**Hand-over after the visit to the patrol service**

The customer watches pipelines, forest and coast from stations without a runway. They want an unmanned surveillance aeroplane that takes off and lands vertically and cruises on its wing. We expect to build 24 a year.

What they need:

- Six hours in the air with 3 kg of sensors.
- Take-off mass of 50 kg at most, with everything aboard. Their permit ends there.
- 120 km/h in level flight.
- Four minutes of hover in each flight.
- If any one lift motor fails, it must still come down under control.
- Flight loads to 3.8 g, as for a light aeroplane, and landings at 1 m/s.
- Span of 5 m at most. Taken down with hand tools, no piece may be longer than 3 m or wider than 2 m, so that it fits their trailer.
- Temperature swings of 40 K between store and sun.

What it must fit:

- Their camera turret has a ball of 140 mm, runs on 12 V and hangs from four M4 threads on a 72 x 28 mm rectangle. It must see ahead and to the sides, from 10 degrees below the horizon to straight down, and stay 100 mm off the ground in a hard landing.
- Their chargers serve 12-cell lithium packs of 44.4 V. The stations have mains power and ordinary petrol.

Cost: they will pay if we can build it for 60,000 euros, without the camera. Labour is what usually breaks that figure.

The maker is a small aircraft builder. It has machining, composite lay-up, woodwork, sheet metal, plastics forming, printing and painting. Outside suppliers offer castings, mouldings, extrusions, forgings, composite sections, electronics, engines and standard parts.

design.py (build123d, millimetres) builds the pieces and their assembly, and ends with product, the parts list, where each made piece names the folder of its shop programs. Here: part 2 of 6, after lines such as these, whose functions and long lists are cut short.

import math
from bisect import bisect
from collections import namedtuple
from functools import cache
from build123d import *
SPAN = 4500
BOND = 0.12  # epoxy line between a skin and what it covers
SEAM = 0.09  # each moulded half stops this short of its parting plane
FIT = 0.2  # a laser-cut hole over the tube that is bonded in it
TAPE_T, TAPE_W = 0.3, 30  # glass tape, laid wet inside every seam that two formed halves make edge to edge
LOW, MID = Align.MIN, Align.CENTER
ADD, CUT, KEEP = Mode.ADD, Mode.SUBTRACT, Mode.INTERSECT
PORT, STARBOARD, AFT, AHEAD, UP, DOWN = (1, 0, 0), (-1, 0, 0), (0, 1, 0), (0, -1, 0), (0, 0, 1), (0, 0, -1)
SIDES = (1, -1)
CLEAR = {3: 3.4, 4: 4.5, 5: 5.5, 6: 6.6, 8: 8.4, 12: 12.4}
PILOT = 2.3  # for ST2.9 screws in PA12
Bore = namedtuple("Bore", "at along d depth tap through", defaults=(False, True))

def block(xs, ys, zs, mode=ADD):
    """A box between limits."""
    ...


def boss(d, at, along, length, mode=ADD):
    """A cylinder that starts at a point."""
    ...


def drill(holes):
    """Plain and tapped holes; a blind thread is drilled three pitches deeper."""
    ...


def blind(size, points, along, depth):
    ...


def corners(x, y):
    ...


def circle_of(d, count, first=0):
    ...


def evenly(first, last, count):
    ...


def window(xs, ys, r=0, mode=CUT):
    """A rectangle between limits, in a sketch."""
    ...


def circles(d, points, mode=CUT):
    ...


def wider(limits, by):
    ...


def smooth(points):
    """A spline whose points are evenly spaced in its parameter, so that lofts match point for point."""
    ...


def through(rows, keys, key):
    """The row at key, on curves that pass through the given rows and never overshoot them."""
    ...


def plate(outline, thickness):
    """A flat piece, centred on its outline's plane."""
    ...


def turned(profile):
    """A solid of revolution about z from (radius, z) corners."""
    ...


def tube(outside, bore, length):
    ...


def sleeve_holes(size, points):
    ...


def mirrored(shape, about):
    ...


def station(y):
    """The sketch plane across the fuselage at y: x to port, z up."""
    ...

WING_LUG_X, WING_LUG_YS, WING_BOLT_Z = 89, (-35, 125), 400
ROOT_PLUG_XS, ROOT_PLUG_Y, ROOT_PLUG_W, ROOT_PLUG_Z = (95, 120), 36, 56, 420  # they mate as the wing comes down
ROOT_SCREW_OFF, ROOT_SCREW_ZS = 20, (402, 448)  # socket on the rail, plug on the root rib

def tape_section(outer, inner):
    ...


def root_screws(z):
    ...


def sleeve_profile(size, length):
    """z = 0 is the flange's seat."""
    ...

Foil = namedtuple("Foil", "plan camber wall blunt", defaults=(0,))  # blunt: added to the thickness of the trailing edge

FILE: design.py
# One row a station: span, leading edge, trailing edge.
WING = Foil([(0, -135, 201), (1070, -135, 201), (1250, -134, 191), (1450, -131, 177), (1650, -124, 162), (1830, -113, 148), (1980, -97, 133),
             (2090, -73, 117), (2150, -50, 102), (2200, -16, 86), (2235, 20, 72), (SPAN / 2, 44, 62)], 0.02, 1.4)  # NACA 2412
FIN = Foil([(0, 855, 1140), (1046, 1014, 1176)], 0, 1.15)  # NACA 0012
WING_TIP = WING._replace(blunt=1)  # a sintered edge, 1.5 thick beside the aileron and 1 at the tip
TIP_ROOM = Foil([(2070, -62, 98), (2190, -12, 68)], 0.024, 1.2)  # the hollow in a wing tip
THICKNESS = 0.12


@cache
def edges_at(x, *plan):
    return through(plan, [row[0] for row in plan], x)[1:]


def foil_point(foil, x, side, s, depth=0.0):
    """y and z, depth under the upper (side 1) or lower (-1) surface; s squared is the share of the chord."""
    le, te = edges_at(x, *foil.plan)

    def skin(t):
        u = t * t
        half = 5 * THICKNESS * (0.2969 * t - 0.126 * u - 0.3516 * u ** 2 + 0.2843 * u ** 3 - 0.1015 * u ** 4)
        line = foil.camber * ((0.8 * u - u * u) / 0.16 if u < 0.4 else (0.2 + 0.8 * u - u * u) / 0.36)
        return Vector(le + (te - le) * u, (te - le) * (line + side * half) + side * foil.blunt / 2 * u ** 5)

    way = (skin(s + 1e-5) - skin(s - 1e-5)).normalized()
    point = skin(s) + Vector(way.Y, -way.X) * (side * depth)
    return point.X, point.Y


def share(foil, x, y):
    le, te = edges_at(x, *foil.plan)
    return math.sqrt((y - le) / (te - le))


def foil_z(foil, x, y, side, depth=0.0):
    return foil_point(foil, x, side, share(foil, x, y))[1] - side * depth * 1.01


def foil_section(foil, x, depth=0.0, end=None):
    """The section at x, cut off square at y = end."""
    shares = evenly(0, 1 if end is None else share(foil, x, end), 14)
    upper = [foil_point(foil, x, 1, s, depth) for s in shares]
    under = [foil_point(foil, x, -1, s, depth) for s in shares[1:]]
    if end is not None:
        upper[-1], under[-1] = (end, upper[-1][1]), (end, under[-1][1])
    with BuildSketch() as section:
        with BuildLine():
            add(smooth(under[::-1] + upper))
            Line(upper[-1], under[-1])
        make_face()
    return section.sketch


def foil_length(foil, xs, depth=0.0, end=lambda x: None):
    with BuildPart() as part:
        for x in xs:
            with BuildSketch(Plane.YZ.offset(x)):
                add(foil_section(foil, x, depth, end(x)))
        loft()
    return part.part


def run_out(tail, nose, past, depth):
    """Closes half a section beyond the parting plane; the inside runs on at the slope of its trailing edge."""
    Polyline(tail, (tail[0] + abs(past) * (5 if depth else 0.1), past), (nose[0] - abs(past) * 0.1, past), nose)


def half_foil_section(foil, x, side, depth, past):
    curve = [foil_point(foil, x, side, s, depth) for s in evenly(0, 1, 19)]
    with BuildSketch() as section:
        with BuildLine():
            add(smooth(curve))
            run_out(curve[-1], curve[0], -side * past, depth)
        make_face()
    return section.sketch


def half_foil(foil, xs, side, depth, past):
    """One side of an airfoil, carried past the chord plane."""
    with BuildPart() as part:
        for x in xs:
            with BuildSketch(Plane.YZ.offset(x)):
                add(half_foil_section(foil, x, side, depth, past))
        loft()
    return part.part


Panel = namedtuple("Panel", "foil xs stations")


def panel_stations(panel):
    return evenly(*wider(panel.xs, 12), panel.stations)


def skin_blank(panel, side):
    with BuildPart() as part:
        add(half_foil(panel.foil, panel_stations(panel), side, 0, 3))
        add(half_foil(panel.foil, panel_stations(panel), side, panel.foil.wall, 8), mode=CUT)
        block(panel.xs, (-200, 1300), (side * SEAM, side * 50), KEEP)
    return part.part


Surface = namedtuple("Surface", "length radii chords bow wall stations")


def surface_curve(surface, x, depth):
    """Half a control surface's section about its hinge: a round nose, then a bowed flank."""
    r = surface.radii[0] + (surface.radii[1] - surface.radii[0]) * x / surface.length
    chord, edge = surface.chords(x), 0.75
    lean = math.atan((r - edge) * (1 - surface.bow) / chord)
    nose = [(-(r - depth) * math.cos(a), (r - depth) * math.sin(a)) for a in evenly(0, math.pi / 2 + lean, 3)]
    y0, z0 = r * math.sin(lean), r * math.cos(lean)
    flank = [(y0 + (chord - y0) * t, z0 - (z0 - edge) * ((1 - surface.bow) * t + surface.bow * t * t) - depth * 1.01) for t in evenly(0, 1, 5)[1:]]
    return nose, [nose[-1], *flank]


def half_surface_section(surface, x, depth, past):
    nose, flank = surface_curve(surface, x, depth)
    with BuildSketch() as section:
        with BuildLine():
            ThreePointArc(*nose)
            add(smooth(flank))
            run_out(flank[-1], nose[0], -past, depth)
        make_face()
    return section.sketch


def half_surface(surface, depth, past):
    with BuildPart() as part:
        for x in evenly(-10, surface.length + 10, surface.stations):
            with BuildSketch(Plane.YZ.offset(x)):
                add(half_surface_section(surface, x, depth, past))
        loft()
    return part.part


def surface_blank(surface):
    with BuildPart() as part:
        add(half_surface(surface, 0, 3))
        add(half_surface(surface, surface.wall, 8), mode=CUT)
        block((SEAM, surface.length), (-50, 200), (SEAM, 50), KEEP)
    return part.part


def surface_section(surface, x, depth, reach):
    """The whole section inside a control surface, as far as reach of its flank's points."""
    nose, flank = surface_curve(surface, x, depth)
    flank = flank[:reach]
    with BuildSketch() as section:
        with BuildLine():
            ThreePointArc(nose[2], nose[0], (nose[2][0], -nose[2][1]))
            add(smooth(flank))
            add(smooth([(y, -z) for y, z in flank]))
            Line(flank[-1], (flank[-1][0], -flank[-1][1]))
        make_face()
    return section.sketch


def surface_rib(surface, x, shaft):
    with BuildSketch() as outline:
        add(surface_section(surface, x + SURFACE_RIB_T / 2, surface.wall + BOND, 4))
        circles(shaft + FIT, [(0, 0)])
    return plate(outline.sketch, SURFACE_RIB_T)


def surface_tape(surface, xs):
    """The tape inside a control surface's nose: round it, and 4 along each flank."""
    def curve(x, depth):
        nose, flank = surface_curve(surface, x, surface.wall + depth)
        r, end = -nose[0][0], math.atan2(nose[2][1], -nose[2][0])
        run = (Vector(flank[1]) - Vector(flank[0])).normalized()
        half = [(-r * math.cos(a), r * math.sin(a)) for a in evenly(0, end, 7)] + [(nose[2][0] + run.X * s, nose[2][1] + run.Y * s) for s in (2, 4)]
        return [(y, -z) for y, z in half[:0:-1]] + half

    with BuildPart() as tape:
        for x in xs:
            with BuildSketch(Plane.YZ.offset(x)):
                add(tape_section(curve(x, BOND), curve(x, BOND + TAPE_T)))
        loft()
    return tape.part


def edge_tape(foil, xs):
    """The tape inside a leading edge."""
    shares = evenly(0, math.sqrt(TAPE_NOSE), 7)
    places = [(-1, s) for s in shares[:0:-1]] + [(1, s) for s in shares]
    with BuildPart() as tape:
        for x in xs:
            with BuildSketch(Plane.YZ.offset(x)):
                add(tape_section(*[[foil_point(foil, x, *place, foil.wall + depth) for place in places] for depth in (BOND, BOND + TAPE_T)]))
        loft()
    return tape.part


def behind_tape(foil, x):
    """y where cores and ribs start."""
    le, te = edges_at(x, *foil.plan)
    return le + CORE_NOSE * (te - le)


def inside_skin(foil, hinge, x, y, side):
    """The height of a skin's inside over a point of a hinge's plane."""
    point = (hinge * Pos(x, y)).position
    return foil_z(foil, point.X, point.Y, side, foil.wall + BOND) - point.Z


def web(foil, hinge, xs):
    """The shear web ahead of a hinge, flat: x along the hinge, y up."""
    def height(x, side):
        return side * min(side * inside_skin(foil, hinge, x, y, side) for y in wider((WEB_Y[foil is FIN],) * 2, WEB_T / 2))

    upper, lower = ([(x, height(x, side)) for x in evenly(*xs, 9)] for side in SIDES)
    with BuildSketch() as outline:
        Polygon(*lower, *upper[::-1], align=None)
    return plate(outline.sketch, WEB_T)


def line_at(hinge, y_off, x):
    """y, at span x, of the line that runs y_off behind a hinge."""
    a, b = (hinge * Pos(0, y_off)).position, (hinge * Pos(1000, y_off)).position
    return a.Y + (b.Y - a.Y) * (x - a.X) / (b.X - a.X)


def flat_point(hinge, x, y):
    point = (hinge * Pos(x, y)).position
    return point.X, point.Y


# Rigid foam of 30 kg/m3 is bonded to both skins. They then wrinkle at 19 MPa; 3.8 g puts 8 MPa into the wing's and 175 N puts 12 into a fin's
Core = namedtuple("Core", "foil xs stations rear grooves")
Groove = namedtuple("Groove", "start end width top spar", defaults=(False,))  # open below; one for a round spar has a round top
CORE_NOSE, GROOVE_R = 0.06, 6
TAPE_NOSE = 0.055  # the share of the chord that a leading edge's tape covers: it laps each skin by 24 at the wing's root and by 12 at a fin's tip


def core_stations(core):
    """Closer toward the tip, where the plan curves most."""
    return [core.xs[1] - (core.xs[1] - core.xs[0]) * t ** 1.4 for t in evenly(1, 0, core.stations)]


def core_ys(core, x):
    return behind_tape(core.foil, x), core.rear(x)


def core_z(core, x, y, side):
    return foil_z(core.foil, x, y, side, core.foil.wall + BOND)


def spar_groove(start, end, z, d):
    return Groove(start, end, d + FIT, z + (d + FIT) / 2, True)


def box_groove(start, end, z, size):
    return Groove(start, end, size[0] + FIT, z + (size[1] + FIT) / 2)


def groove_plane(groove):
    """At the groove's start, x along it; its walls stand up to z = 0."""
    return Plane((*groove.start, groove.top - groove.spar * groove.width / 2), x_dir=Vector(groove.end) - Vector(groove.start), z_dir=UP)


def groove_room(groove):
    length = math.dist(groove.start, groove.end)
    with BuildPart() as room:
        with BuildSketch():
            window((0, length), wider((0, 0), groove.width / 2), GROOVE_R, ADD)
            if groove.spar:
                window((0, length), (0, groove.width), mode=KEEP)
        if groove.spar:
            revolve(axis=Axis.X, revolution_arc=180)
            with BuildSketch():
                window((0, length), wider((0, 0), groove.width / 2), GROOVE_R, ADD)
        extrude(amount=-50)
    return Location(groove_plane(groove)) * room.part


def foam_core(core):
    with BuildPart() as part:
        for x in core_stations(core):
            front, rear = core_ys(core, x)
            ys = [front + (rear - front) * t * (1 + t) / 2 for t in evenly(0, 1, 14)]
            upper, under = ([(y, core_z(core, x, y, side)) for y in ys] for side in SIDES)
            with BuildSketch(Plane.YZ.offset(x)):
                with BuildLine():
                    add([smooth(upper), smooth(under)])
                    Line(upper[0], under[0])
                    Line(upper[-1], under[-1])
                make_face()
        loft(ruled=True)
        for groove in core.grooves:
            add(groove_room(groove), mode=CUT)
    return part.part


RIB_T, WEB_T, SURFACE_RIB_T = 4, 3, 4
WEB_Y = (-14, -18)  # ahead of the aileron's and the ruddervator's hinge
BUSH_LENGTH = 8


# ---------------------------------------------------------------- wing
WING_Z, INCIDENCE = 446, 2.5
ON_WING = Pos(0, 0, WING_Z) * Rot(-INCIDENCE, 0, 0)
JOINT_X, TIP_X, TIP_SPIGOT = 700, 2090, 16  # the tip is a cap of its own
CENTRE_PANEL = Panel(WING, (-JOINT_X + SEAM, JOINT_X - SEAM), 5)
OUTER_PANEL = Panel(WING, (JOINT_X + SEAM, TIP_X), 33)
TAPER_X, PANEL_LINE_R, PANEL_LINE_DEPTH = WING.plan[1][0], 1, 0.2  # a round-bottomed hairline crosses the upper skin where the taper starts
BOOM_XS, ROTOR_Y, BOOM_Z, BOOM = (440, 1043), 427, 420, (20, 16)
SADDLE, SADDLE_YS, SADDLE_SCREW_Z, CLAMP_SCREW_X = (44, 20, 30), (-2, 122), 444, 17
LEAD_SLOT_YS = (18, 88)
# The main spar and its joiners are the wing's torsion box: wide rectangular tubes with two thirds of their plies at 45 degrees, which hold the booms against flutter.
SPAR_AT, SPAR, JOINER, JOINER_REACH = (-40, 6), (50, 30), (45.9, 25.9), 220  # width and height
SPAR_WALL, SPAR_R, SPAR_POST = 2, 3, 12  # a rib keeps a post between the spar and its windows
POST_YS = wider((SPAR_AT[0],) * 2, SPAR[0] / 2 + SPAR_POST)
# The skins grow by 2.7 a metre in 40 K, the tubes not at all. So each spar is bonded in one rib only, the port root rib or an outer panel's joint rib;
# the other ribs are bedded on it in epoxy over release wax, and slide.
SPAR_SLIP = 2  # the centre spars stand so far out of their joint ribs
REAR_SPAR_AT, REAR_SPAR, DOWEL, DOWEL_REACH = (100, 5), (14, 12), (11.8, 8), 70
# Every panel cures with its joint on one master gauge: the tubes float in their ribs' holes to 140 within 0.03, and the pins have 0.15 of play.
LEAD_IN = 1
# At 3.8 g with 50 kg the tip spar has 310 MPa, and bears 700.
TIP_SPAR, OUTER_SPAR_END, REDUCER_LENGTH = (18, 14), 1300, 70
JOINT_RIB_OFF = 4.2
TIP_SPAR_END, TIP_SLEEVE = 1906, (20, 18.2)  # the tip spar slides in a sleeve that is bonded in the core
TIP_SLEEVE_XS = (OUTER_SPAR_END + 4, TIP_SPAR_END + 4)
WING_CORE_L, BAY_CORE_L, CORE_END = 160, 128, 155
WING_CORE_XS = (202, 572, 805)  # and one in the middle
BOOM_RIB_OFF = (SADDLE[0] + RIB_T) / 2
RIB_END = 172
ROOT_RIB_T, WING_LUG_W, WING_LUG_END, LUG_FILLET = 12, 20, 389, 3.2
LUG_Y, LUG_T, LUG_W, LUG_Z, LUG_SCREW_X = -85, 8, 18, 2.5, 680  # the tongue that locks an outer panel
PLUG, PLUG_AT, PLUG_SCREW = (44, 14), (36, 6.5), 28
AILERON_X, AILERON_Y, AILERON_Z, AILERON_SWEEP, AILERON_DROOP = 1153, 114, 4.4, 2.7, 3
AILERON_LINE = Pos(AILERON_X, AILERON_Y, AILERON_Z) * Rot(0, 0, -AILERON_SWEEP) * Rot(0, 0.11, 0)
AILERON_HINGE = AILERON_LINE * Rot(-AILERON_DROOP, 0, 0)
AILERON_SHAFT, AILERON_RANGE = (6, 4), 20
AILERON_RIB_XS = (6, 465, 930)
Eye = namedtuple("Eye", "x tongue foot")  # a middle hinge: the tongue's width and height, and the foot's length and thickness
AILERON_EYE, EYE_FILLET = Eye(473, (6, 7), (30, 2.4)), 1.5
HORN_T, CRANK, ROD_EYE_W, PIN_D = 3, 22, 5, 4
HINGE_RIB_XS, HINGE_RIB_T = (1125, 1137), 6  # the limits of its collar round the spar, and its thickness elsewhere
BAY_WINDOW, BAY_FRAME, BAY_OPENING, BAY_SCREWS = (88, 84), (100, 96, 3), (78, 72), corners(38, 36)
BAY_Y, BAY_OFF, COVER_T, COVER_SUNK = 38, 95, 1.5, 0.2
SERVO_BAY_AT = (42, -74)  # from the aileron's root


def aileron_chord(x):
    point = (AILERON_LINE * Pos(x, 60)).position
    return edges_at(point.X, *WING.plan)[1] - point.Y + 60


AILERON = Surface(934, (10.2, 6), aileron_chord, 0.17, 0.95, 14)


def bay_plane(under):
    """A bay's seat: the chord of the lower skin across its window. under places the bay in plan."""
    def skin(x, y):
        point = (under * Pos(x, y)).position
        return Vector(point.X, point.Y, foil_z(WING, point.X, point.Y, -1))

    front, back = skin(0, -BAY_WINDOW[1] / 2), skin(0, BAY_WINDOW[1] / 2)
    along = (under * Pos(1, 0)).position - under.position
    return Location(Plane((front + back) / 2, x_dir=along, z_dir=along.cross(back - front)))


ESC_BAYS = [bay_plane(Pos(x - BAY_OFF, BAY_Y)) * Pos(0, 0, -0.1) for x in BOOM_XS]
SERVO_BAY = bay_plane(AILERON_LINE * Pos(*SERVO_BAY_AT))


def on_wing(y, z):
    """A point of the level aircraft in the wing's own section."""
    point = (ON_WING.inverse() * Pos(0, y, z)).position
    return point.Y, point.Z


def aileron_cutout(side):
    """What an outer skin loses to the aileron; the lower one clears the horn too."""
    start, end = -HORN_T - 2, AILERON.length + 25
    root = [(start, -6.5)] if side > 0 else [(start, -12), (2, -12), (2, -6.5)]
    return [flat_point(AILERON_LINE, x, y) for x, y in (*root, (end, -4.4), (end, 110), (start, 110))]


def lower_windows(k):
    """The windows in the lower skin at boom k: two saddles, the motor leads, and the bays."""
    x = BOOM_XS[k]
    with BuildSketch() as windows:
        for y in SADDLE_YS:
            window(wider((x, x), SADDLE[0] / 2 + 1), wider((on_wing(y, 435)[0],) * 2, SADDLE[1] / 2 + 1.5), 2, ADD)
        window((x - 8, x + 8), LEAD_SLOT_YS, 6, ADD)
        with Locations((x - BAY_OFF, BAY_Y)):
            RectangleRounded(*BAY_WINDOW, 5)
        if k:
            with Locations((SERVO_BAY.position.X, SERVO_BAY.position.Y)):
                RectangleRounded(*BAY_WINDOW, 5, rotation=-AILERON_SWEEP)
    return windows.sketch


def lug_root(y):
    """The y limits of a lug at its root rib; the front one spreads to both webs of the main spar."""
    if y == WING_LUG_YS[0]:
        return wider((SPAR_AT[0],) * 2, SPAR[0] / 2)
    return [on_wing(edge, 437)[0] for edge in wider((y, y), WING_LUG_W / 2)]


def centre_windows():
    with BuildSketch() as windows:
        add(lower_windows(0))
        for y in WING_LUG_YS:
            window(wider((WING_LUG_X,) * 2, ROOT_RIB_T / 2 + 1), wider(lug_root(y), LUG_FILLET + 1.5), 2, ADD)
        window(wider(ROOT_PLUG_XS, 1), wider((on_wing(ROOT_PLUG_Y, 434)[0],) * 2, ROOT_PLUG_W / 2 + 1.5), 2, ADD)
        circles(12, [(LUG_SCREW_X, LUG_Y)], ADD)
        mirror(about=Plane.YZ)
    return windows.sketch


def outer_windows(side):
    with BuildSketch() as windows:
        Polygon(*aileron_cutout(side), align=None)
        fillet(windows.vertices(), 2)
        if side < 0:
            add(lower_windows(1))
    return windows.sketch


def trimmed(blank, windows):
    with BuildPart() as part:
        add(blank)
        for face in windows.faces():
            extrude(face.moved(Pos(0, 0, -40)), amount=80, dir=UP, mode=CUT)
    return part.part


def make_centre_upper_skin():
    return skin_blank(CENTRE_PANEL, 1)


def make_centre_lower_skin():
    return trimmed(skin_blank(CENTRE_PANEL, -1), centre_windows())


def panel_line():
    """The centres of the hairline's rounding, y and z; it runs out short of both edges."""
    shares = evenly(0.1, 0.99, 36)
    return [foil_point(WING, TAPER_X, 1, s, PANEL_LINE_DEPTH * (1 if shares[0] < s < shares[-1] else -3) - PANEL_LINE_R) for s in shares]


@cache
def make_port_upper_skin():
    with BuildPart() as part:
        add(trimmed(skin_blank(OUTER_PANEL, 1), outer_windows(1)))
        with BuildLine(Plane.YZ.offset(TAPER_X)) as line:
            Spline(*panel_line())
        with BuildSketch(Plane(line.line @ 0, x_dir=PORT, z_dir=line.line % 0)):
            Circle(PANEL_LINE_R)
        sweep(path=line.line, mode=CUT)
    return part.part


@cache
def make_port_lower_skin():
    return trimmed(skin_blank(OUTER_PANEL, -1), outer_windows(-1))


def make_starboard_upper_skin():
    return mirrored(make_port_upper_skin(), Plane.YZ)


def make_starboard_lower_skin():
    return mirrored(make_port_lower_skin(), Plane.YZ)


def spar_hole(play, mode=CUT):
    with Locations(SPAR_AT):
        RectangleRounded(SPAR[0] + play, SPAR[1] + play, SPAR_R + play / 2, mode=mode)


def rib_nose(x=0, mode=CUT):
    """What a rib loses to the leading edge's tape."""
    window((-200, behind_tape(WING, x)), (-30, 30), mode=mode)


def full_rib(play=FIT):
    """The section inside the untapered wing, with both spars' holes."""
    add(foil_section(WING, 0, WING.wall + BOND, RIB_END))
    spar_hole(play)
    circles(REAR_SPAR[0] + play, [REAR_SPAR_AT])


def make_boom_rib():
    with BuildSketch() as outline:
        full_rib()
        rib_nose()
        window((10, 82), (-5, 16), 8)
        window((-102, POST_YS[0]), (-4, 13), 8)
        sleeve_holes(4, [on_wing(y, SADDLE_SCREW_Z) for y in SADDLE_YS])
    return plate(outline.sketch, RIB_T)


def make_rib_sleeve():
    return turned(sleeve_profile(4, RIB_T))


def make_joint_rib():
    with BuildSketch() as outline:
        full_rib()
        with Locations(PLUG_AT):
            Rectangle(PLUG[0] + 0.4, PLUG[1] + 0.4, mode=CUT)
        circles(CLEAR[3], [(PLUG_AT[0] + s * PLUG_SCREW, PLUG_AT[1]) for s in SIDES])
        with Locations((LUG_Y, LUG_Z)):
            Rectangle(LUG_W + 0.4, LUG_T + 0.4, mode=CUT)
    return plate(outline.sketch, RIB_T)


def straight_core(length, *ways):
    """A core for the untapered wing, about its own middle; ways: the y limits and height of each way for leads."""
    reach = length / 2 + 2 * GROOVE_R
    grooves = [groove((-reach, y), (reach, y), z, size) for groove, (y, z), size in ((box_groove, SPAR_AT, SPAR), (spar_groove, REAR_SPAR_AT, REAR_SPAR[0]))]
    grooves += [Groove((-reach, sum(ys) / 2), (reach, sum(ys) / 2), ys[1] - ys[0], top) for ys, top in ways]
    return Core(WING, (-length / 2, length / 2), 2, lambda x: CORE_END, grooves)


LEAD_WAY, BAY_WAY = ((13, 63), 15.5), (wider((BAY_Y, BAY_Y), BAY_FRAME[1] / 2 + 1), 7)
WING_CORE, BAY_CORE = straight_core(WING_CORE_L, LEAD_WAY), straight_core(BAY_CORE_L, BAY_WAY, LEAD_WAY)
TAPER_CORE = Core(WING, (1152, TIP_X - 18), 16, lambda x: line_at(AILERON_LINE, WEB_Y[0] - WEB_T / 2 - FIT, x),
                  [groove((1130, SPAR_AT[0]), (end + 10, SPAR_AT[0]), SPAR_AT[1], size)
                   for groove, end, size in ((box_groove, OUTER_SPAR_END, SPAR), (spar_groove, TIP_SLEEVE_XS[1], TIP_SLEEVE[0]))]
                  + [Groove((1130, 45), (1248, 45), 138, 12.8)])  # over the aileron's servo; it opens into the spar's groove


def make_wing_core():
    return foam_core(WING_CORE)


def make_bay_core():
    return foam_core(BAY_CORE)


@cache
def make_port_core():
    return foam_core(TAPER_CORE)


def make_starboard_core():
    return mirrored(make_port_core(), Plane.YZ)


ROOT_RIB_HOLES = [Bore((*on_wing(y, WING_BOLT_Z), ROOT_RIB_T / 2), DOWN, 6, ROOT_RIB_T, True) for y in WING_LUG_YS]
ROOT_RIB_HOLES += [Bore((*on_wing(*p), ROOT_RIB_T / 2), DOWN, CLEAR[5], ROOT_RIB_T) for p in root_screws(ROOT_SCREW_ZS[1])]


def wing_lug(y):
    """A lug that hangs plumb from a root rib, flared into its underside."""
    def flank(s):
        foot, knee = on_wing(y + s * (WING_LUG_W / 2 - 2), WING_LUG_END), on_wing(y + s * WING_LUG_W / 2, WING_LUG_END + 2)
        near = lug_root(y)[s > 0]
        root, toe = ((at, foil_z(WING, 0, at, -1, WING.wall + BOND + 0.15)) for at in (near, near + s * 4.5))
        return [foot, knee, root, toe, (toe[0], toe[1] + 1)]

    with BuildSketch() as lug:
        Polygon(*flank(1), *flank(-1)[::-1], align=None)
        fillet(lug.vertices().filter_by(lambda v: any(math.dist(flank(s)[2], (v.X, v.Y)) < 0.01 for s in SIDES)), LUG_FILLET)
    return lug.sketch


def root_rib_outline():
    with BuildSketch() as outline:
        full_rib(0.1)
        rib_nose()
        for y in WING_LUG_YS:
            add(wing_lug(y))
        window((-104, POST_YS[0]), (-4, 13), 8)
        window((24, 48), (-5, 15), 8)
    return outline.sketch


def make_root_rib():
    with BuildPart() as part:
        add(plate(root_rib_outline(), ROOT_RIB_T))
        drill(ROOT_RIB_HOLES)
    return part.part


SPAR_START = JOINT_X + JOINT_RIB_OFF - RIB_T / 2
SPAR_HALF = JOINT_X - JOINT_RIB_OFF + RIB_T / 2
TIP_SPAR_START = OUTER_SPAR_END - REDUCER_LENGTH
CENTRE_SPAR_LENGTH = 2 * (SPAR_HALF + SPAR_SLIP)


def box_tube(width, height, length):
    with BuildPart() as part:
        with BuildSketch():
            RectangleRounded(width, height, SPAR_R)
            RectangleRounded(width - 2 * SPAR_WALL, height - 2 * SPAR_WALL, SPAR_R - SPAR_WALL, mode=CUT)
        extrude(amount=length)
    return part.part


def make_centre_spar():
    return box_tube(*SPAR, CENTRE_SPAR_LENGTH)


def make_centre_rear_spar():
    return tube(*REAR_SPAR, CENTRE_SPAR_LENGTH)


def make_outer_spar():
    return box_tube(*SPAR, OUTER_SPAR_END - SPAR_START)


def make_outer_rear_spar():
    return tube(*REAR_SPAR, BOOM_XS[1] + BOOM_RIB_OFF + 8 - SPAR_START)


def make_tip_spar():
    return tube(*TIP_SPAR, TIP_SPAR_END - TIP_SPAR_START)


def make_tip_spar_sleeve():
    return tube(*TIP_SLEEVE, TIP_SLEEVE_XS[1] - TIP_SLEEVE_XS[0])


def joint_pin(blank):
    with BuildPart() as part:
        add(blank)
        chamfer([edge for end in part.faces().filter_by(Plane.XY) for edge in end.outer_wire().edges()], LEAD_IN)
    return part.part


def make_joiner():
    return joint_pin(box_tube(*JOINER, 2 * JOINER_REACH))

def make_wing_dowel():
    return joint_pin(tube(*DOWEL, 2 * DOWEL_REACH))


REDUCER_BORE, REDUCER_HOLE, REDUCER_HOLES = TIP_SPAR[0] + 0.1, 10, [(s * 16, 0) for s in SIDES]  # a lightening hole on each side of the tip spar


def make_spar_reducer():
    with BuildPart() as part:
        with BuildSketch():
            RectangleRounded(*JOINER, SPAR_R)
            Circle(REDUCER_BORE / 2, mode=CUT)
            circles(REDUCER_HOLE, REDUCER_HOLES)
        extrude(amount=REDUCER_LENGTH)
    return part.part


def make_centre_edge_tape():
    return edge_tape(WING, wider((0, 0), SPAR_HALF - RIB_T - 0.1))


@cache
def make_port_edge_tape():
    return edge_tape(WING, evenly(SPAR_START + RIB_T + 0.1, TIP_X - TIP_SPIGOT - 0.1, OUTER_PANEL.stations))


def make_starboard_edge_tape():
    return mirrored(make_port_edge_tape(), Plane.YZ)


LUG_HEAD_X = SPAR_START + RIB_T
LUG_HOLES = [Bore((0, 0, LUG_T / 2), DOWN, 5, LUG_T, True)]


def lug_outline():
    head = LUG_HEAD_X - LUG_SCREW_X
    with BuildSketch() as outline:
        Polygon((-11, -LUG_W / 2 + 2), (-9, -LUG_W / 2), (head, -LUG_W / 2), (head, -LUG_W / 2 - 5), (head + 8, -LUG_W / 2 - 5), (head + 8, 0), (-11, 0), align=None)
        mirror(about=Plane.XZ)
    return outline.sketch


def make_joint_lug():
    with BuildPart() as part:
        add(plate(lug_outline(), LUG_T))
        drill(LUG_HOLES)
    return part.part


KEEPER_T = 6


def make_lug_keeper():
    with BuildSketch() as outline:
        window((-12, SPAR_HALF - RIB_T - LUG_SCREW_X), (-12, 12), 1, ADD)
        circles(CLEAR[5], [(0, 0)])
    return plate(outline.sketch, KEEPER_T)


def make_aileron_web():
    return web(WING, AILERON_LINE, (HINGE_RIB_XS[1] - AILERON_X + 1, AILERON.length - 16))


def bush_seat(hinge, x, way, shaft):
    at = hinge * Pos(x, 0)
    boss(shaft + 2, at.position, ((at * Pos(way, 0)).position - at.position), BUSH_LENGTH, CUT)
    boss(shaft + 1, at.position, ((at * Pos(way, 0)).position - at.position), BUSH_LENGTH + 2, CUT)


AILERON_BUSH_XS = (-HORN_T - 1.5, AILERON.length + 1.5)
SHAFT_SLIP = 2.5  # a control surface is bonded to its shaft at the root only, and slides on the rest as it grows
AILERON_SHAFT_LENGTH = AILERON_BUSH_XS[1] - AILERON_BUSH_XS[0] + 2 * (BUSH_LENGTH + 1.7) - SHAFT_SLIP


@cache
def make_port_hinge_rib():
    with BuildPart() as part:
        add(foil_length(WING, HINGE_RIB_XS, WING.wall + BOND, lambda x: RIB_END))
        for ys in ((-200, POST_YS[0]), (POST_YS[1], 200)):
            block((HINGE_RIB_XS[0], HINGE_RIB_XS[1] - HINGE_RIB_T), ys, (-30, 30), CUT)
        face = AILERON_LINE * Pos(AILERON_BUSH_XS[0], 0)
        boss(15, face.position, Plane(face).x_dir * -1, 15)
        with BuildSketch(Plane.YZ.offset(HINGE_RIB_XS[0])):
            spar_hole(0.3, ADD)
            rib_nose(HINGE_RIB_XS[1], ADD)
            window((POST_YS[1] + 2, 80), (-3, 16), 8, ADD)
        extrude(amount=HINGE_RIB_XS[1] - HINGE_RIB_XS[0], mode=CUT)
        bush_seat(AILERON_LINE, AILERON_BUSH_XS[0], -1, AILERON_SHAFT[0])
    return part.part


def make_starboard_hinge_rib():
    return mirrored(make_port_hinge_rib(), Plane.YZ)


@cache
def make_port_wing_tip():
    start, spigot = TIP_X + BOND, TIP_X - TIP_SPIGOT

    def web_line(by):
        return lambda x: line_at(AILERON_LINE, WEB_Y[0] - by, x)

    with BuildPart() as part:
        add(foil_length(WING_TIP, (start, 2118, 2146, 2172, 2195, 2214, 2229, 2240, 2246, SPAN / 2)))
        add(foil_length(WING, (spigot, TIP_X + 3), WING.wall + BOND + 0.1, web_line(0)))
        add(foil_length(TIP_ROOM, (spigot - 1, 2185), TIP_ROOM.wall, web_line(6)), mode=CUT)
        face = AILERON_LINE * Pos(AILERON_BUSH_XS[1], 0)
        boss(AILERON_SHAFT[0] + 4.4, face.position, Plane(face).x_dir, 6)
        bush_seat(AILERON_LINE, AILERON_BUSH_XS[1], 1, AILERON_SHAFT[0])
    return part.part


def make_starboard_wing_tip():
    return mirrored(make_port_wing_tip(), Plane.YZ)


def hinge_eye(eye, shaft, web_y, half_height):
    """A middle hinge about the shaft's axis, x: a ring, a tongue, and a foot that reaches half_height(x, y) to each side."""
    (width, height), (length, thickness) = eye.tongue, eye.foot
    face = web_y + WEB_T / 2 + 0.1
    seat = face + thickness
    with BuildPart() as part:
        for x in wider((0, 0), length / 2):
            with BuildSketch(Plane.YZ.offset(x)):
                Polygon(*[(y, s * half_height(x, y)) for y, s in ((face, -1), (seat, -1), (seat, 1), (face, 1))], align=None)
        loft()
        block(wider((0, 0), width / 2), (face, 0), wider((0, 0), height / 2))
        fillet(part.edges().filter_by(lambda e: abs(e.center().Y - seat) < 0.01 and e.length < height + 0.01), EYE_FILLET)
        boss(shaft + 5, (-width / 2, 0, 0), PORT, width)
        boss(shaft + 0.35, (-width / 2, 0, 0), PORT, width, CUT)
    return part.part


def eye_slot(eye, end):
    """What a control surface's nose loses to its middle hinge."""
    with BuildSketch() as slot:
        window(wider((eye.x, eye.x), eye.tongue[0] / 2 + 0.9), (-22, end), 2, ADD)
    return slot.sketch


def make_aileron_eye():
    return hinge_eye(AILERON_EYE, AILERON_SHAFT[0], WEB_Y[0], lambda x, y: 7)


def aileron_windows():
    return eye_slot(AILERON_EYE, -1.5)


def make_aileron_inner_tape():
    return surface_tape(AILERON, wider(AILERON_RIB_XS[:2], -SURFACE_RIB_T / 2 - 0.1))


def make_aileron_outer_tape():
    return surface_tape(AILERON, (AILERON_EYE.x + AILERON_EYE.tongue[0], AILERON_RIB_XS[2] - SURFACE_RIB_T / 2 - 0.1))


@cache
def make_aileron_skin_a():
    return trimmed(surface_blank(AILERON), aileron_windows())


def make_aileron_skin_b():
    return mirrored(make_aileron_skin_a(), Plane.XY)


def make_aileron_root_rib():
    return surface_rib(AILERON, AILERON_RIB_XS[0], AILERON_SHAFT[0])


def make_aileron_mid_rib():
    return surface_rib(AILERON, AILERON_RIB_XS[1], AILERON_SHAFT[0])


def make_aileron_tip_rib():
    return surface_rib(AILERON, AILERON_RIB_XS[2], AILERON_SHAFT[0])


def make_aileron_shaft():
    return tube(*AILERON_SHAFT, AILERON_SHAFT_LENGTH)


HORN_HOLES = [Bore((0, -CRANK, HORN_T / 2), DOWN, 3, HORN_T, True)]


def horn_outline():
    r, chord = AILERON.radii[0] - 0.5, aileron_chord(0) - 12
    with BuildSketch() as outline:
        with BuildLine():
            ThreePointArc((0, r), (-r * math.sqrt(0.5), r * math.sqrt(0.5)), (-r, 0))
            Polyline((-r, 0), (-5, -CRANK))
            ThreePointArc((-5, -CRANK), (0, -CRANK - 5), (5, -CRANK))
            Polyline((5, -CRANK), (16, -r + 1), (chord, -2), (chord, 2), (0, r))
        make_face()
        circles(AILERON_SHAFT[0] + FIT, [(0, 0)])
    return outline.sketch


def make_aileron_horn():
    with BuildPart() as part:
        add(plate(horn_outline(), HORN_T))
        drill(HORN_HOLES)
    return part.part


def make_bay_frame_ring():
    with BuildPart() as part:
        with BuildSketch():
            RectangleRounded(*BAY_FRAME[:2], 6)
        extrude(amount=BAY_FRAME[2])
        with BuildSketch() as opening:
            Rectangle(*BAY_OPENING)
            chamfer(opening.vertices(), 9)
        extrude(amount=BAY_FRAME[2], mode=CUT)
        for x, y in BAY_SCREWS:
            boss(8, (x, y, 0), UP, 9)
        drill([Bore((x, y, 0), UP, PILOT, 9) for x, y in BAY_SCREWS])
    return part.part


def cover_outline():
    with BuildSketch() as outline:
        RectangleRounded(BAY_WINDOW[0] - 1.2, BAY_WINDOW[1] - 1.2, 4.4)
        circles(3.2, BAY_SCREWS)
    return outline.sketch


ESC, ESC_Y, ESC_SCREW_X = (60, 29, 14), 15, 24
ESC_SCREWS = corners(ESC_SCREW_X, ESC_Y)
# Two controllers lose 60 W; with 0.7 W/K and 230 J/K they warm by 51 K in the five minutes of hover that the battery gives
SINK, SINK_FIN, SINK_FIN_XS = (66, 74, 2.5), (1.6, 15), (-32, -16, -8, 0, 8, 16, 32)


def make_controller_cover():
    with BuildSketch() as outline:
        add(cover_outline())
        circles(CLEAR[3], ESC_SCREWS)
    return plate(outline.sketch, COVER_T)


def make_heat_sink():
    with BuildPart() as part:
        Box(*SINK, align=(MID, MID, LOW))
        with Locations(*[(x, 0, SINK[2]) for x in SINK_FIN_XS]):
            Box(SINK_FIN[0], SINK[1], SINK_FIN[1], align=(MID, MID, LOW))
        drill([Bore((x, y, 0), UP, CLEAR[3], SINK[2]) for x, y in ESC_SCREWS])
    return part.part


# Standard servo: 40 x 20 case, holes 48 x 10, 25-tooth spline. Its output points along z.
SERVO_YS, SERVO_W, SERVO_H, SERVO_LUG_ZS, SERVO_SPLINE = (-30, 10), 20, 38, (-10, -7.5), (6, 5)
SERVO_HOLES = [(x, y) for x in (-5, 5) for y in (-34, 14)]
ARM_T, ARM_W, ARM_STOP = 3, 8, AILERON_RANGE + 2
ARM_FACE = ROD_EYE_W + 0.2  # from the horn, along the hinge
ARM_LIFT = 2.5  # above the case
SERVO_IN_BAY = (ARM_FACE + ARM_T + ARM_LIFT - SERVO_BAY_AT[0], 10, COVER_SUNK + COVER_T + SERVO_W / 2 + 0.3)


@cache
def make_port_servo_cover():
    x, y, z = SERVO_IN_BAY
    with BuildPart() as part:
        extrude(cover_outline(), amount=COVER_T, dir=UP)
        post = x - SERVO_LUG_ZS[0]
        for ys in ((SERVO_YS[0] - 9, SERVO_YS[0] - 0.3), (SERVO_YS[1] + 0.3, SERVO_YS[1] + 9)):
            block((post, post + 11), (y + ys[0], y + ys[1]), (COVER_T, z - COVER_SUNK + 9))
        drill([Bore((post, y + b, z - COVER_SUNK + a), PORT, PILOT, 11) for a, b in SERVO_HOLES])
        arm = ARM_FACE - SERVO_BAY_AT[0]
        block((arm - 1, arm + ARM_T + 1), (y - 17, y + 17), (0, 5.5))
        lean = (SERVO_BAY.inverse() * AILERON_HINGE).orientation.X
        with BuildSketch(Plane.YZ.offset(arm - 1)):  # the slot's ends stop the arm when a hand moves the aileron
            with Locations(*[Pos(y, z - COVER_SUNK) * Rot(0, 0, lean + k * ARM_STOP) for k in (-1, 0, 1)]):
                Rectangle(ARM_W, 2 * CRANK)
        extrude(amount=ARM_T + 2, mode=CUT)
    return part.part


def make_starboard_servo_cover():
    return mirrored(make_port_servo_cover(), Plane.YZ)


# ---------------------------------------------------------------- booms and lift rotors
POD_D, POD_T, POD_SEAT_Z = 56, 11, 416
SOCKET_D, SOCKET_FLAT, SOCKET_YS, SOCKET_FLOOR, POD_NECK = 27, 13.1, (30, 68), 35, 15.5
SOCKET_UP = BOOM_Z - POD_SEAT_Z
POD_LEAD_D, POD_LEAD_Z, POD_LEAD_END = 7.5, -0.5, 20  # the motor's lead passes 2 under the bell
# Each wing's rotors have one hand, so yaw comes from side thrust. The inner front and outer rear rotors lean outward and the other four inward:
# they give 9.7 N m of yaw in the hover, and 540 N in full trim with any one motor out, against a weight of 490.
POD_CANT = 4  # set by the pods' pin holes in a boom, which two dowels keep upright
BOOM_DOWEL, BOOM_DOWEL_Z, BOOM_DOWEL_SLOT = 4, 7, 6  # the rear dowel stands in a slot
POD_PINS = [(46, 1), (60, 1), (60, -1)]  # y along the socket; above or below
MOTOR_BOLTS, MOTOR_HEAD_SINK = circle_of(30, 4, 45), 5
HUB_Z, HUB_TOP, HUB_SCREW_X, BLADE_BOLT_Y, ROTOR_D = 43, 54.5, 6, 19, 496
POD_PIN_HOLES = [Bore((0, y, SOCKET_UP + s * SOCKET_FLAT), (0, 0, -s), 3, 4.5, True) for y, s in POD_PINS]
MOTOR_HOLES = blind(4, [(x, y, 0) for x, y in MOTOR_BOLTS], UP, 6.5)
HUB_HOLES = blind(3, [(s * HUB_SCREW_X, 0, HUB_Z) for s in SIDES], DOWN, 7)
CAP_H, CLAMP_GAP = 14, 0.5
SADDLE_HOLES = blind(4, [(s * CLAMP_SCREW_X, CLAMP_GAP, 0) for s in SIDES], AFT, 12)
SADDLE_HOLES += [h for s in SIDES for h in blind(4, [(s * SADDLE[0] / 2, SADDLE_SCREW_Z - BOOM_Z, 0)], (-s, 0, 0), 10)]
SADDLE_DOWEL_HOLE = Bore((0, SADDLE[2], 0), AHEAD, BOOM_DOWEL, SADDLE[2] - BOOM[0] / 2 + 1)
CAP_HOLES = [Bore((s * CLAMP_SCREW_X, -CAP_H, 0), AFT, CLEAR[4], CAP_H - CLAMP_GAP) for s in SIDES]
PYLON_SIDE = [(-126, 431), (-92, 413), (172, 413), (214, 431)]
PYLON_PLAN = [(8, -138), (13, -95), (21, -50), (25.5, -14), (26, 60), (25.5, 134), (18, 180), (9, 216)]


def pod_on_boom(hand, end):
    """The front (-1) or rear (1) pod's place; on a boom of hand 1 the front pod leans to port and the rear one to starboard."""
    return Rot(0, -hand * end * POD_CANT, 0) * Pos(0, end * ROTOR_Y, -SOCKET_UP) * Rot(0, 0, 90 + 90 * end)


@cache
def make_boom():
    """Port inner and starboard outer."""
    half = ROTOR_Y - SOCKET_FLOOR
    with BuildPart() as part:
        boss(BOOM[0], (0, -half, 0), AFT, 2 * half)
        boss(BOOM[1], (0, -half, 0), AFT, 2 * half, CUT)
        with BuildSketch():
            window((-4, 4), LEAD_SLOT_YS, 3.9, ADD)
            circles(BOOM_DOWEL + 0.1, [(0, SADDLE_YS[0])], ADD)
            with Locations((0, SADDLE_YS[1])):
                SlotOverall(BOOM_DOWEL_SLOT, BOOM_DOWEL + 0.1, rotation=90)
        extrude(amount=BOOM[0], mode=CUT)
        for pod in (pod_on_boom(1, end) for end in SIDES):
            drill([Bore((pod * Pos(0, y, SOCKET_UP)).position, Plane(pod).z_dir * s, 3.2, BOOM[0]) for y, s in POD_PINS])
    return part.part


def make_mirror_boom():
    """Port outer and starboard inner."""
    return mirrored(make_boom(), Plane.YZ)


def pod_outline():
    """The motor's dish, drawn out to the socket."""
    r, neck = POD_D / 2, (POD_NECK, SOCKET_YS[0])
    angle = math.atan2(neck[1], neck[0]) - math.acos(r / math.hypot(*neck))
    touch = (r * math.cos(angle), r * math.sin(angle))
    with BuildSketch() as outline:
        with BuildLine():
            ThreePointArc((-touch[0], touch[1]), (0, -r), touch)
            Polyline(touch, neck, (-neck[0], neck[1]), (-touch[0], touch[1]))
        make_face()
    return outline.sketch


def socket_outline():
    with BuildSketch() as outline:
        with Locations((0, SOCKET_UP)):
            Circle(SOCKET_D / 2)
            Rectangle(SOCKET_D + 2, 2 * SOCKET_FLAT, mode=KEEP)
    return outline.sketch


def make_motor_pod():
    with BuildPart() as part:
        extrude(pod_outline(), amount=POD_T, dir=DOWN)
        with BuildSketch(station(SOCKET_YS[1])):
            add(socket_outline())
        extrude(amount=SOCKET_YS[1] - SOCKET_YS[0])
        boss(BOOM[0] + 0.1, (0, SOCKET_YS[1], SOCKET_UP), AHEAD, SOCKET_YS[1] - SOCKET_FLOOR, CUT)
        chamfer(part.edges().filter_by(GeomType.CIRCLE).group_by(Axis.Y)[-1].sort_by(SortBy.RADIUS)[0], 0.5)
        boss(POD_LEAD_D, (0, SOCKET_FLOOR, POD_LEAD_Z), AHEAD, SOCKET_FLOOR - POD_LEAD_END, CUT)
        with Locations(Plane((0, 0, -POD_T), z_dir=DOWN)), Locations(*MOTOR_BOLTS):
            CounterBoreHole(CLEAR[4] / 2, 4, MOTOR_HEAD_SINK, POD_T)
        boss(12, (0, 0, 0), DOWN, POD_T, CUT)
        drill(POD_PIN_HOLES)
    return part.part


def clamp_outline(height, side):
    with BuildSketch() as outline:
        window(wider((0, 0), SADDLE[0] / 2), (side * CLAMP_GAP, side * height), 1, ADD)
        Circle(BOOM[0] / 2, mode=CUT)
    return outline.sketch


def make_boom_saddle():
    with BuildPart() as part:
        add(plate(clamp_outline(SADDLE[2], 1), SADDLE[1]))
        drill(SADDLE_HOLES + [SADDLE_DOWEL_HOLE])
    return part.part


def make_boom_cap():
    with BuildPart() as part:
        add(plate(clamp_outline(CAP_H, -1), SADDLE[1]))
        drill(CAP_HOLES)
    return part.part


def make_pylon():
    def under_wing(s):
        point = (ON_WING * Pos(0, *foil_point(WING, 0, -1, s, -0.5))).position
        return point.Y, point.Z

    seat = [under_wing(s) for s in evenly(0.11, 1, 18)]
    with BuildPart() as part:
        with BuildSketch(Plane.YZ):
            with BuildLine():
                add(smooth(seat))
                Polyline(seat[0], *PYLON_SIDE, seat[-1])
            make_face()
        extrude(amount=30, both=True)
        with BuildSketch(Plane.XY.offset(400)):
            with BuildLine():
                Spline(PYLON_PLAN)
                Polyline(PYLON_PLAN[-1], (0, PYLON_PLAN[-1][1]), (0, PYLON_PLAN[0][1]), PYLON_PLAN[0])
            make_face()
            mirror(about=Plane.YZ)
        extrude(amount=70, mode=KEEP)
        with BuildSketch(station(230)):
            with Locations((0, BOOM_Z - 15)):
                SlotCenterToCenter(30, BOOM[0] + 0.6, rotation=90)
        extrude(amount=400, mode=CUT)
        for y in SADDLE_YS:
            block(wider((0, 0), SADDLE[0] / 2 + 0.4), wider((y, y), SADDLE[1] / 2 + 0.15), (400, 470), CUT)
        block((-8, 8), LEAD_SLOT_YS, (400, 470), CUT)
    return part.part


def make_motor_stator():
    with BuildPart() as part:
        add(turned([(6, 0), (27, 0), (27, 4.5), (19, 4.5), (19, 8.5), (10, 8.5), (10, 30), (8, 30), (8, 25), (6, 25), (6, 8), (8, 8), (8, 3), (6, 3)]))
        with BuildSketch(Plane.XY.offset(9.5)):
            Circle(14)
            with PolarLocations(18, 18):
                Rectangle(10, 3.6)
            Circle(22.7, mode=KEEP)
            Circle(9.5, mode=CUT)
        extrude(amount=19)
        boss(POD_LEAD_D - 0.5, (0, POD_LEAD_END + 1, POD_LEAD_Z), AFT, 6)  # the lead's outlet
        drill([hole._replace(through=True, depth=8.5) for hole in MOTOR_HOLES])
    return part.part


def make_motor_bearing():
    return tube(16, 8.04, 5)


def make_motor_rotor():
    with BuildPart() as part:
        add(turned([(0, 0.5), (5.5, 0.5), (5.5, 2.9), (4, 2.9), (4, 30.1), (5.5, 30.1), (5.5, 31), (26, 31), (26, 5), (POD_D / 2, 5), (POD_D / 2, 32.5), (26.5, 34.5),
                    (15, 39), (12, 39), (12, HUB_Z), (2, HUB_Z), (2, HUB_Z + 3), (0, HUB_Z + 3)]))
        with BuildSketch(Plane.XY.offset(9.5)):
            with PolarLocations(24.9, 20):
                Rectangle(3, 6)
        extrude(amount=19)
        drill(HUB_HOLES)
    return part.part


# One row a blade section: radius, leading edge, chord, pitch angle, thickness, height of the leading edge.
BLADE = [(24, -8, 16, 4, 5, 49.6), (40, -11, 28, 20, 4.3, 52), (66, -15, 44, 27, 3.7, 54), (130, -12, 35, 24, 2.8, 53.5), (190, -8, 22, 21, 2, 51.5),
         (ROTOR_D / 2, -3, 8, 16, 1.1, 49)]


@cache
def make_port_rotor():
    """Two blades fold on bolts between the hub's plates."""
    with BuildPart() as blade:
        for r in evenly(BLADE[0][0], ROTOR_D / 2, 15):
            _, lead, chord, pitch, thick, z = through(BLADE, [row[0] for row in BLADE], r)
            with BuildSketch(station(-r)):
                with Locations(Pos(lead, z) * Rot(0, 0, -pitch)), Locations((chord / 2, 0)):
                    Ellipse(chord / 2, thick / 2)
        loft()
    with BuildPart() as part:
        with BuildSketch(Plane.XY.offset(HUB_Z)):
            SlotCenterToCenter(2 * BLADE_BOLT_Y, 20, rotation=90)
        extrude(amount=HUB_TOP - HUB_Z)
        for s in SIDES:
            block((-11, 11), (s * 10, s * 30), (HUB_Z + 3, HUB_TOP - 2.5), CUT)
            boss(17, (0, s * BLADE_BOLT_Y, HUB_Z + 3), UP, HUB_TOP - HUB_Z - 5.5)
            boss(7, (0, s * BLADE_BOLT_Y, HUB_Z - 3), UP, HUB_TOP - HUB_Z + 6)
        with PolarLocations(0, 2):
            add(blade.part)
        with Locations(*[(s * HUB_SCREW_X, 0, HUB_TOP) for s in SIDES]):
            CounterBoreHole(CLEAR[3] / 2, 3, 3.5, HUB_TOP - HUB_Z)
        boss(4.05, (0, 0, HUB_Z), UP, 4, CUT)
    return part.part


def make_starboard_rotor():
    return mirrored(make_port_rotor(), Plane.YZ)


# ---------------------------------------------------------------- tail
FIN_ROOT, DIHEDRAL, FIN_LENGTH = (73, 440), 37.6, FIN.plan[-1][0]
ON_FIN = Pos(FIN_ROOT[0], 0, FIN_ROOT[1]) * Rot(0, -DIHEDRAL, 0)
FIN_PANEL = Panel(FIN, (0.3, 1030), 2)
FIN_CUT_Y, FIN_CUT_X = 1013, 158  # the notch that clears the propeller
RUDDER_LINE = Pos(0, 987, 0) * Rot(0, 0, 6.5)
RUDDER_X, RUDDER_RANGE, RUDDER_KINK, RUDDER_RAKE = 165, 25, 8, 22
RUDDER_HINGE = RUDDER_LINE * Pos(RUDDER_X, 0)
FIN_SPAR, FIN_SPAR_Y, FIN_SPAR_XS, FIN_SCREW_X = (16, 12), -62, (-76, 624), -68  # along the hinge
TORQUE_TUBE, TORQUE_TUBE_START = (8, 5), -13.5
FIN_SLEEVE, FIN_SLEEVE_XS = (18, 16.2), (172, FIN_SPAR_XS[1] + 4)  # the spar is bonded in the root rib only, and slides in this sleeve in the core
RUDDER_RIB_XS, RUDDER_BOSS = (430, 866), 36
RUDDER_EYE = Eye(438, (8, 11), (40, 3.4))  # 47 N at full speed give 4 MPa in its tongue; the foot is bonded to the web and both skins
TUBE_PIN = Bore((TORQUE_TUBE[0] / 2, 0, 6), STARBOARD, 3, TORQUE_TUBE[0])
TAIL_SERVO_X = -22
CONE_WALL, END_WALL, CONE_BULKHEAD = 2.2, 3, 4  # the cone is a piece of its own
FIN_PIN, FIN_PIN_AT = (6, 24), (-26.5, -105)  # it sets the panel's incidence, and takes 210 N
COMPASS_AT, COMPASS_SCREWS = (0, 850, 270), (12, 0)  # some 190 from the nearest magnets, in the tail servos


def rudder_chord(x):
    point = (RUDDER_HINGE * Pos(x, 100)).position
    return 100 + (edges_at(point.X, *FIN.plan)[1] - point.Y) * 1.005


RUDDER = Surface(870, (14.2, 7.7), rudder_chord, 0.42, 0.95, 2)
RUDDER_BUSH_XS = (-0.5, RUDDER_X - 3.5, RUDDER_X + RUDDER.length + 1.5)


def fin_cutout():
    """What the fin's skins lose to the ruddervator and the propeller."""
    cove = [flat_point(RUDDER_LINE, RUDDER_X + x, y) for x, y in ((-3, -7), (RUDDER.length + 25, -4.9))]
    corner = flat_point(RUDDER_LINE, RUDDER_X - 3, (FIN_CUT_Y - line_at(RUDDER_LINE, 0, FIN_CUT_X + 2)))
    with BuildSketch() as outline:
        Polygon((-15, FIN_CUT_Y), (corner[0], FIN_CUT_Y), *cove, (cove[1][0], 1200), (-15, 1200), align=None)
        fillet(outline.vertices().filter_by(lambda v: v.Y != FIN_CUT_Y or v.X < 0), 2)
    return outline.sketch


def rudder_cutout(inset=0.0):
    """The raked inboard end of the ruddervator."""
    rake = math.tan(math.radians(RUDDER_RAKE))
    with BuildSketch() as outline:
        Polygon((-12, -30), (inset - 1e-3, -30), (inset - 1e-3, RUDDER_KINK), (inset + 150 * rake, RUDDER_KINK + 150), (-12, RUDDER_KINK + 150), align=None)
    return outline.sketch


@cache
def make_fin_skin_a():
    return trimmed(skin_blank(FIN_PANEL, 1), fin_cutout())


def make_fin_skin_b():
    return mirrored(make_fin_skin_a(), Plane.XY)


def make_ruddervator_eye():
    return hinge_eye(RUDDER_EYE, TORQUE_TUBE[0], WEB_Y[1], lambda x, y: inside_skin(FIN, RUDDER_HINGE, RUDDER_EYE.x + x, y, 1))


def make_ruddervator_inner_tape():
    return surface_tape(RUDDER, (5.1, RUDDER_RIB_XS[0] - SURFACE_RIB_T / 2 - 0.1))


def make_ruddervator_outer_tape():
    return surface_tape(RUDDER, (RUDDER_EYE.x + RUDDER_EYE.tongue[0], RUDDER_RIB_XS[1] - SURFACE_RIB_T / 2 - 0.1))


def make_fin_edge_tape():
    return edge_tape(FIN, evenly(10.1, FIN_PANEL.xs[1] - 12.1, 5))


def rudder_windows():
    with BuildSketch() as windows:
        add([rudder_cutout(), eye_slot(RUDDER_EYE, -2.5)])
    return windows.sketch


@cache
def make_ruddervator_skin_a():
    return trimmed(surface_blank(RUDDER), rudder_windows())


def make_ruddervator_skin_b():
    return mirrored(make_ruddervator_skin_a(), Plane.XY)


def along_hinge(x, y=0.0, z=0.0, hinge=RUDDER_LINE):
    return (hinge * Pos(x, y, z)).position


HINGE_WAY = along_hinge(1) - along_hinge(0)


def make_fin_root():
    """Root rib, the wall that closes the notch, and the torque tube's two bearing seats."""
    with BuildPart() as part:
        add(foil_length(FIN, (BOND, FIN_CUT_X + 6), FIN.wall + BOND, lambda x: FIN_CUT_Y))
        with BuildSketch():
            Polygon((10, 800), (FIN_CUT_X - 10, 800), (FIN_CUT_X - 10, FIN_CUT_Y - 2), (10, FIN_CUT_Y - 2), align=None)
            Polygon((10, 800), (200, 800), (200, behind_tape(FIN, 200)), (10, behind_tape(FIN, 10)), align=None)
            Polygon(*[flat_point(RUDDER_LINE, x, y) for x, y in ((RUDDER_BUSH_XS[1], -200), (200, -200), (200, 50), (RUDDER_BUSH_XS[1], 50))], align=None)
        extrude(amount=30, both=True, mode=CUT)
        boss(FIN_SPAR[0] + 0.2, along_hinge(-20, FIN_SPAR_Y), HINGE_WAY, 220, CUT)
        boss(FIN_PIN[0] + 0.1, along_hinge(*FIN_PIN_AT), HINGE_WAY, FIN_PIN[1] + 4, CUT)
        boss(TORQUE_TUBE[0] + 1, along_hinge(-20), HINGE_WAY, 220, CUT)
        bush_seat(RUDDER_LINE, RUDDER_BUSH_XS[0], 1, TORQUE_TUBE[0])
        bush_seat(RUDDER_LINE, RUDDER_BUSH_XS[1], -1, TORQUE_TUBE[0])
    return part.part


FIN_GROOVE = spar_groove(*[flat_point(RUDDER_LINE, x, FIN_SPAR_Y) for x in (-20, FIN_SLEEVE_XS[1] + 8)], 0, FIN_SLEEVE[0])
FIN_ROOT_CORE, FIN_CORE = (Core(FIN, wider(xs, -FIT), 2, lambda x: line_at(RUDDER_LINE, WEB_Y[1] - WEB_T / 2 - FIT, x), [FIN_GROOVE])
                           for xs in ((10, FIN_CUT_X - 10), (FIN_CUT_X + 6, FIN_PANEL.xs[1] - 12)))


def make_fin_root_core():
    return foam_core(FIN_ROOT_CORE)


def make_fin_core():
    return foam_core(FIN_CORE)


def make_fin_web():
    return web(FIN, RUDDER_LINE, (RUDDER_BUSH_XS[1], RUDDER_X + RUDDER.length - 14))


def make_fin_tip():
    with BuildPart() as part:
        add(foil_length(FIN, (FIN_PANEL.xs[1] - 10, FIN_LENGTH)))
        with BuildSketch():
            Polygon(*[flat_point(RUDDER_LINE, x, y) for x, y in ((900, -9), (RUDDER_BUSH_XS[2], -9), (RUDDER_BUSH_XS[2], 100), (900, 100))], align=None)
            window((900, FIN_PANEL.xs[1] + BOND), (900, line_at(RUDDER_LINE, -4, FIN_PANEL.xs[1])), mode=ADD)
        extrude(amount=30, both=True, mode=CUT)
        add(foil_length(FIN, (FIN_PANEL.xs[1] - 12, FIN_PANEL.xs[1] + 3), FIN.wall + BOND + 0.1, lambda x: line_at(RUDDER_LINE, WEB_Y[1], x)))
        bush_seat(RUDDER_LINE, RUDDER_BUSH_XS[2], 1, TORQUE_TUBE[0])
    return part.part


def make_fin_spar():
    with BuildPart() as part:
        add(tube(*FIN_SPAR, FIN_SPAR_XS[1] - FIN_SPAR_XS[0]))
        drill([Bore((0, -FIN_SPAR[0], FIN_SCREW_X - FIN_SPAR_XS[0]), AFT, CLEAR[4], 2 * FIN_SPAR[0])])
    return part.part


def make_fin_spar_sleeve():
    return tube(*FIN_SLEEVE, FIN_SLEEVE_XS[1] - FIN_SLEEVE_XS[0])


TORQUE_TUBE_LENGTH = RUDDER_BUSH_XS[2] + BUSH_LENGTH - 2 - TORQUE_TUBE_START


def make_torque_tube():
    with BuildPart() as part:
        add(tube(*TORQUE_TUBE, TORQUE_TUBE_LENGTH))
        drill([TUBE_PIN])
    return part.part


def make_ruddervator_root_rib():
    with BuildPart() as part:
        for x in (0, 60):
            with BuildSketch(Plane.YZ.offset(x)):
                add(surface_section(RUDDER, x, RUDDER.wall + BOND, 4))
        loft()
        extrude(rudder_cutout(5), amount=30, both=True, dir=UP, mode=KEEP)
        extrude(rudder_cutout(0.1), amount=30, both=True, dir=UP, mode=CUT)
        boss(TORQUE_TUBE[0] + 6, (0.1, 0, 0), PORT, RUDDER_BOSS)
        boss(TORQUE_TUBE[0] + FIT, (0, 0, 0), PORT, RUDDER_BOSS + 1, CUT)
    return part.part


def make_ruddervator_mid_rib():
    return surface_rib(RUDDER, RUDDER_RIB_XS[0], TORQUE_TUBE[0])


def make_ruddervator_tip_rib():
    return surface_rib(RUDDER, RUDDER_RIB_XS[1], TORQUE_TUBE[0])


SOCKET_BLOCK = 24  # along the spar's screw
CONE_INSERT, CONE_INSERT_HEAD = (7, 10), (9, 1)  # the screw's sleeve stands on the insert's head


def make_cone_insert():
    (d, length), (head, head_t) = CONE_INSERT, CONE_INSERT_HEAD
    return turned([(2.5, -length), (d / 2, -length), (d / 2, -head_t), (head / 2, -head_t), (head / 2, 0), (2.5, 0)])
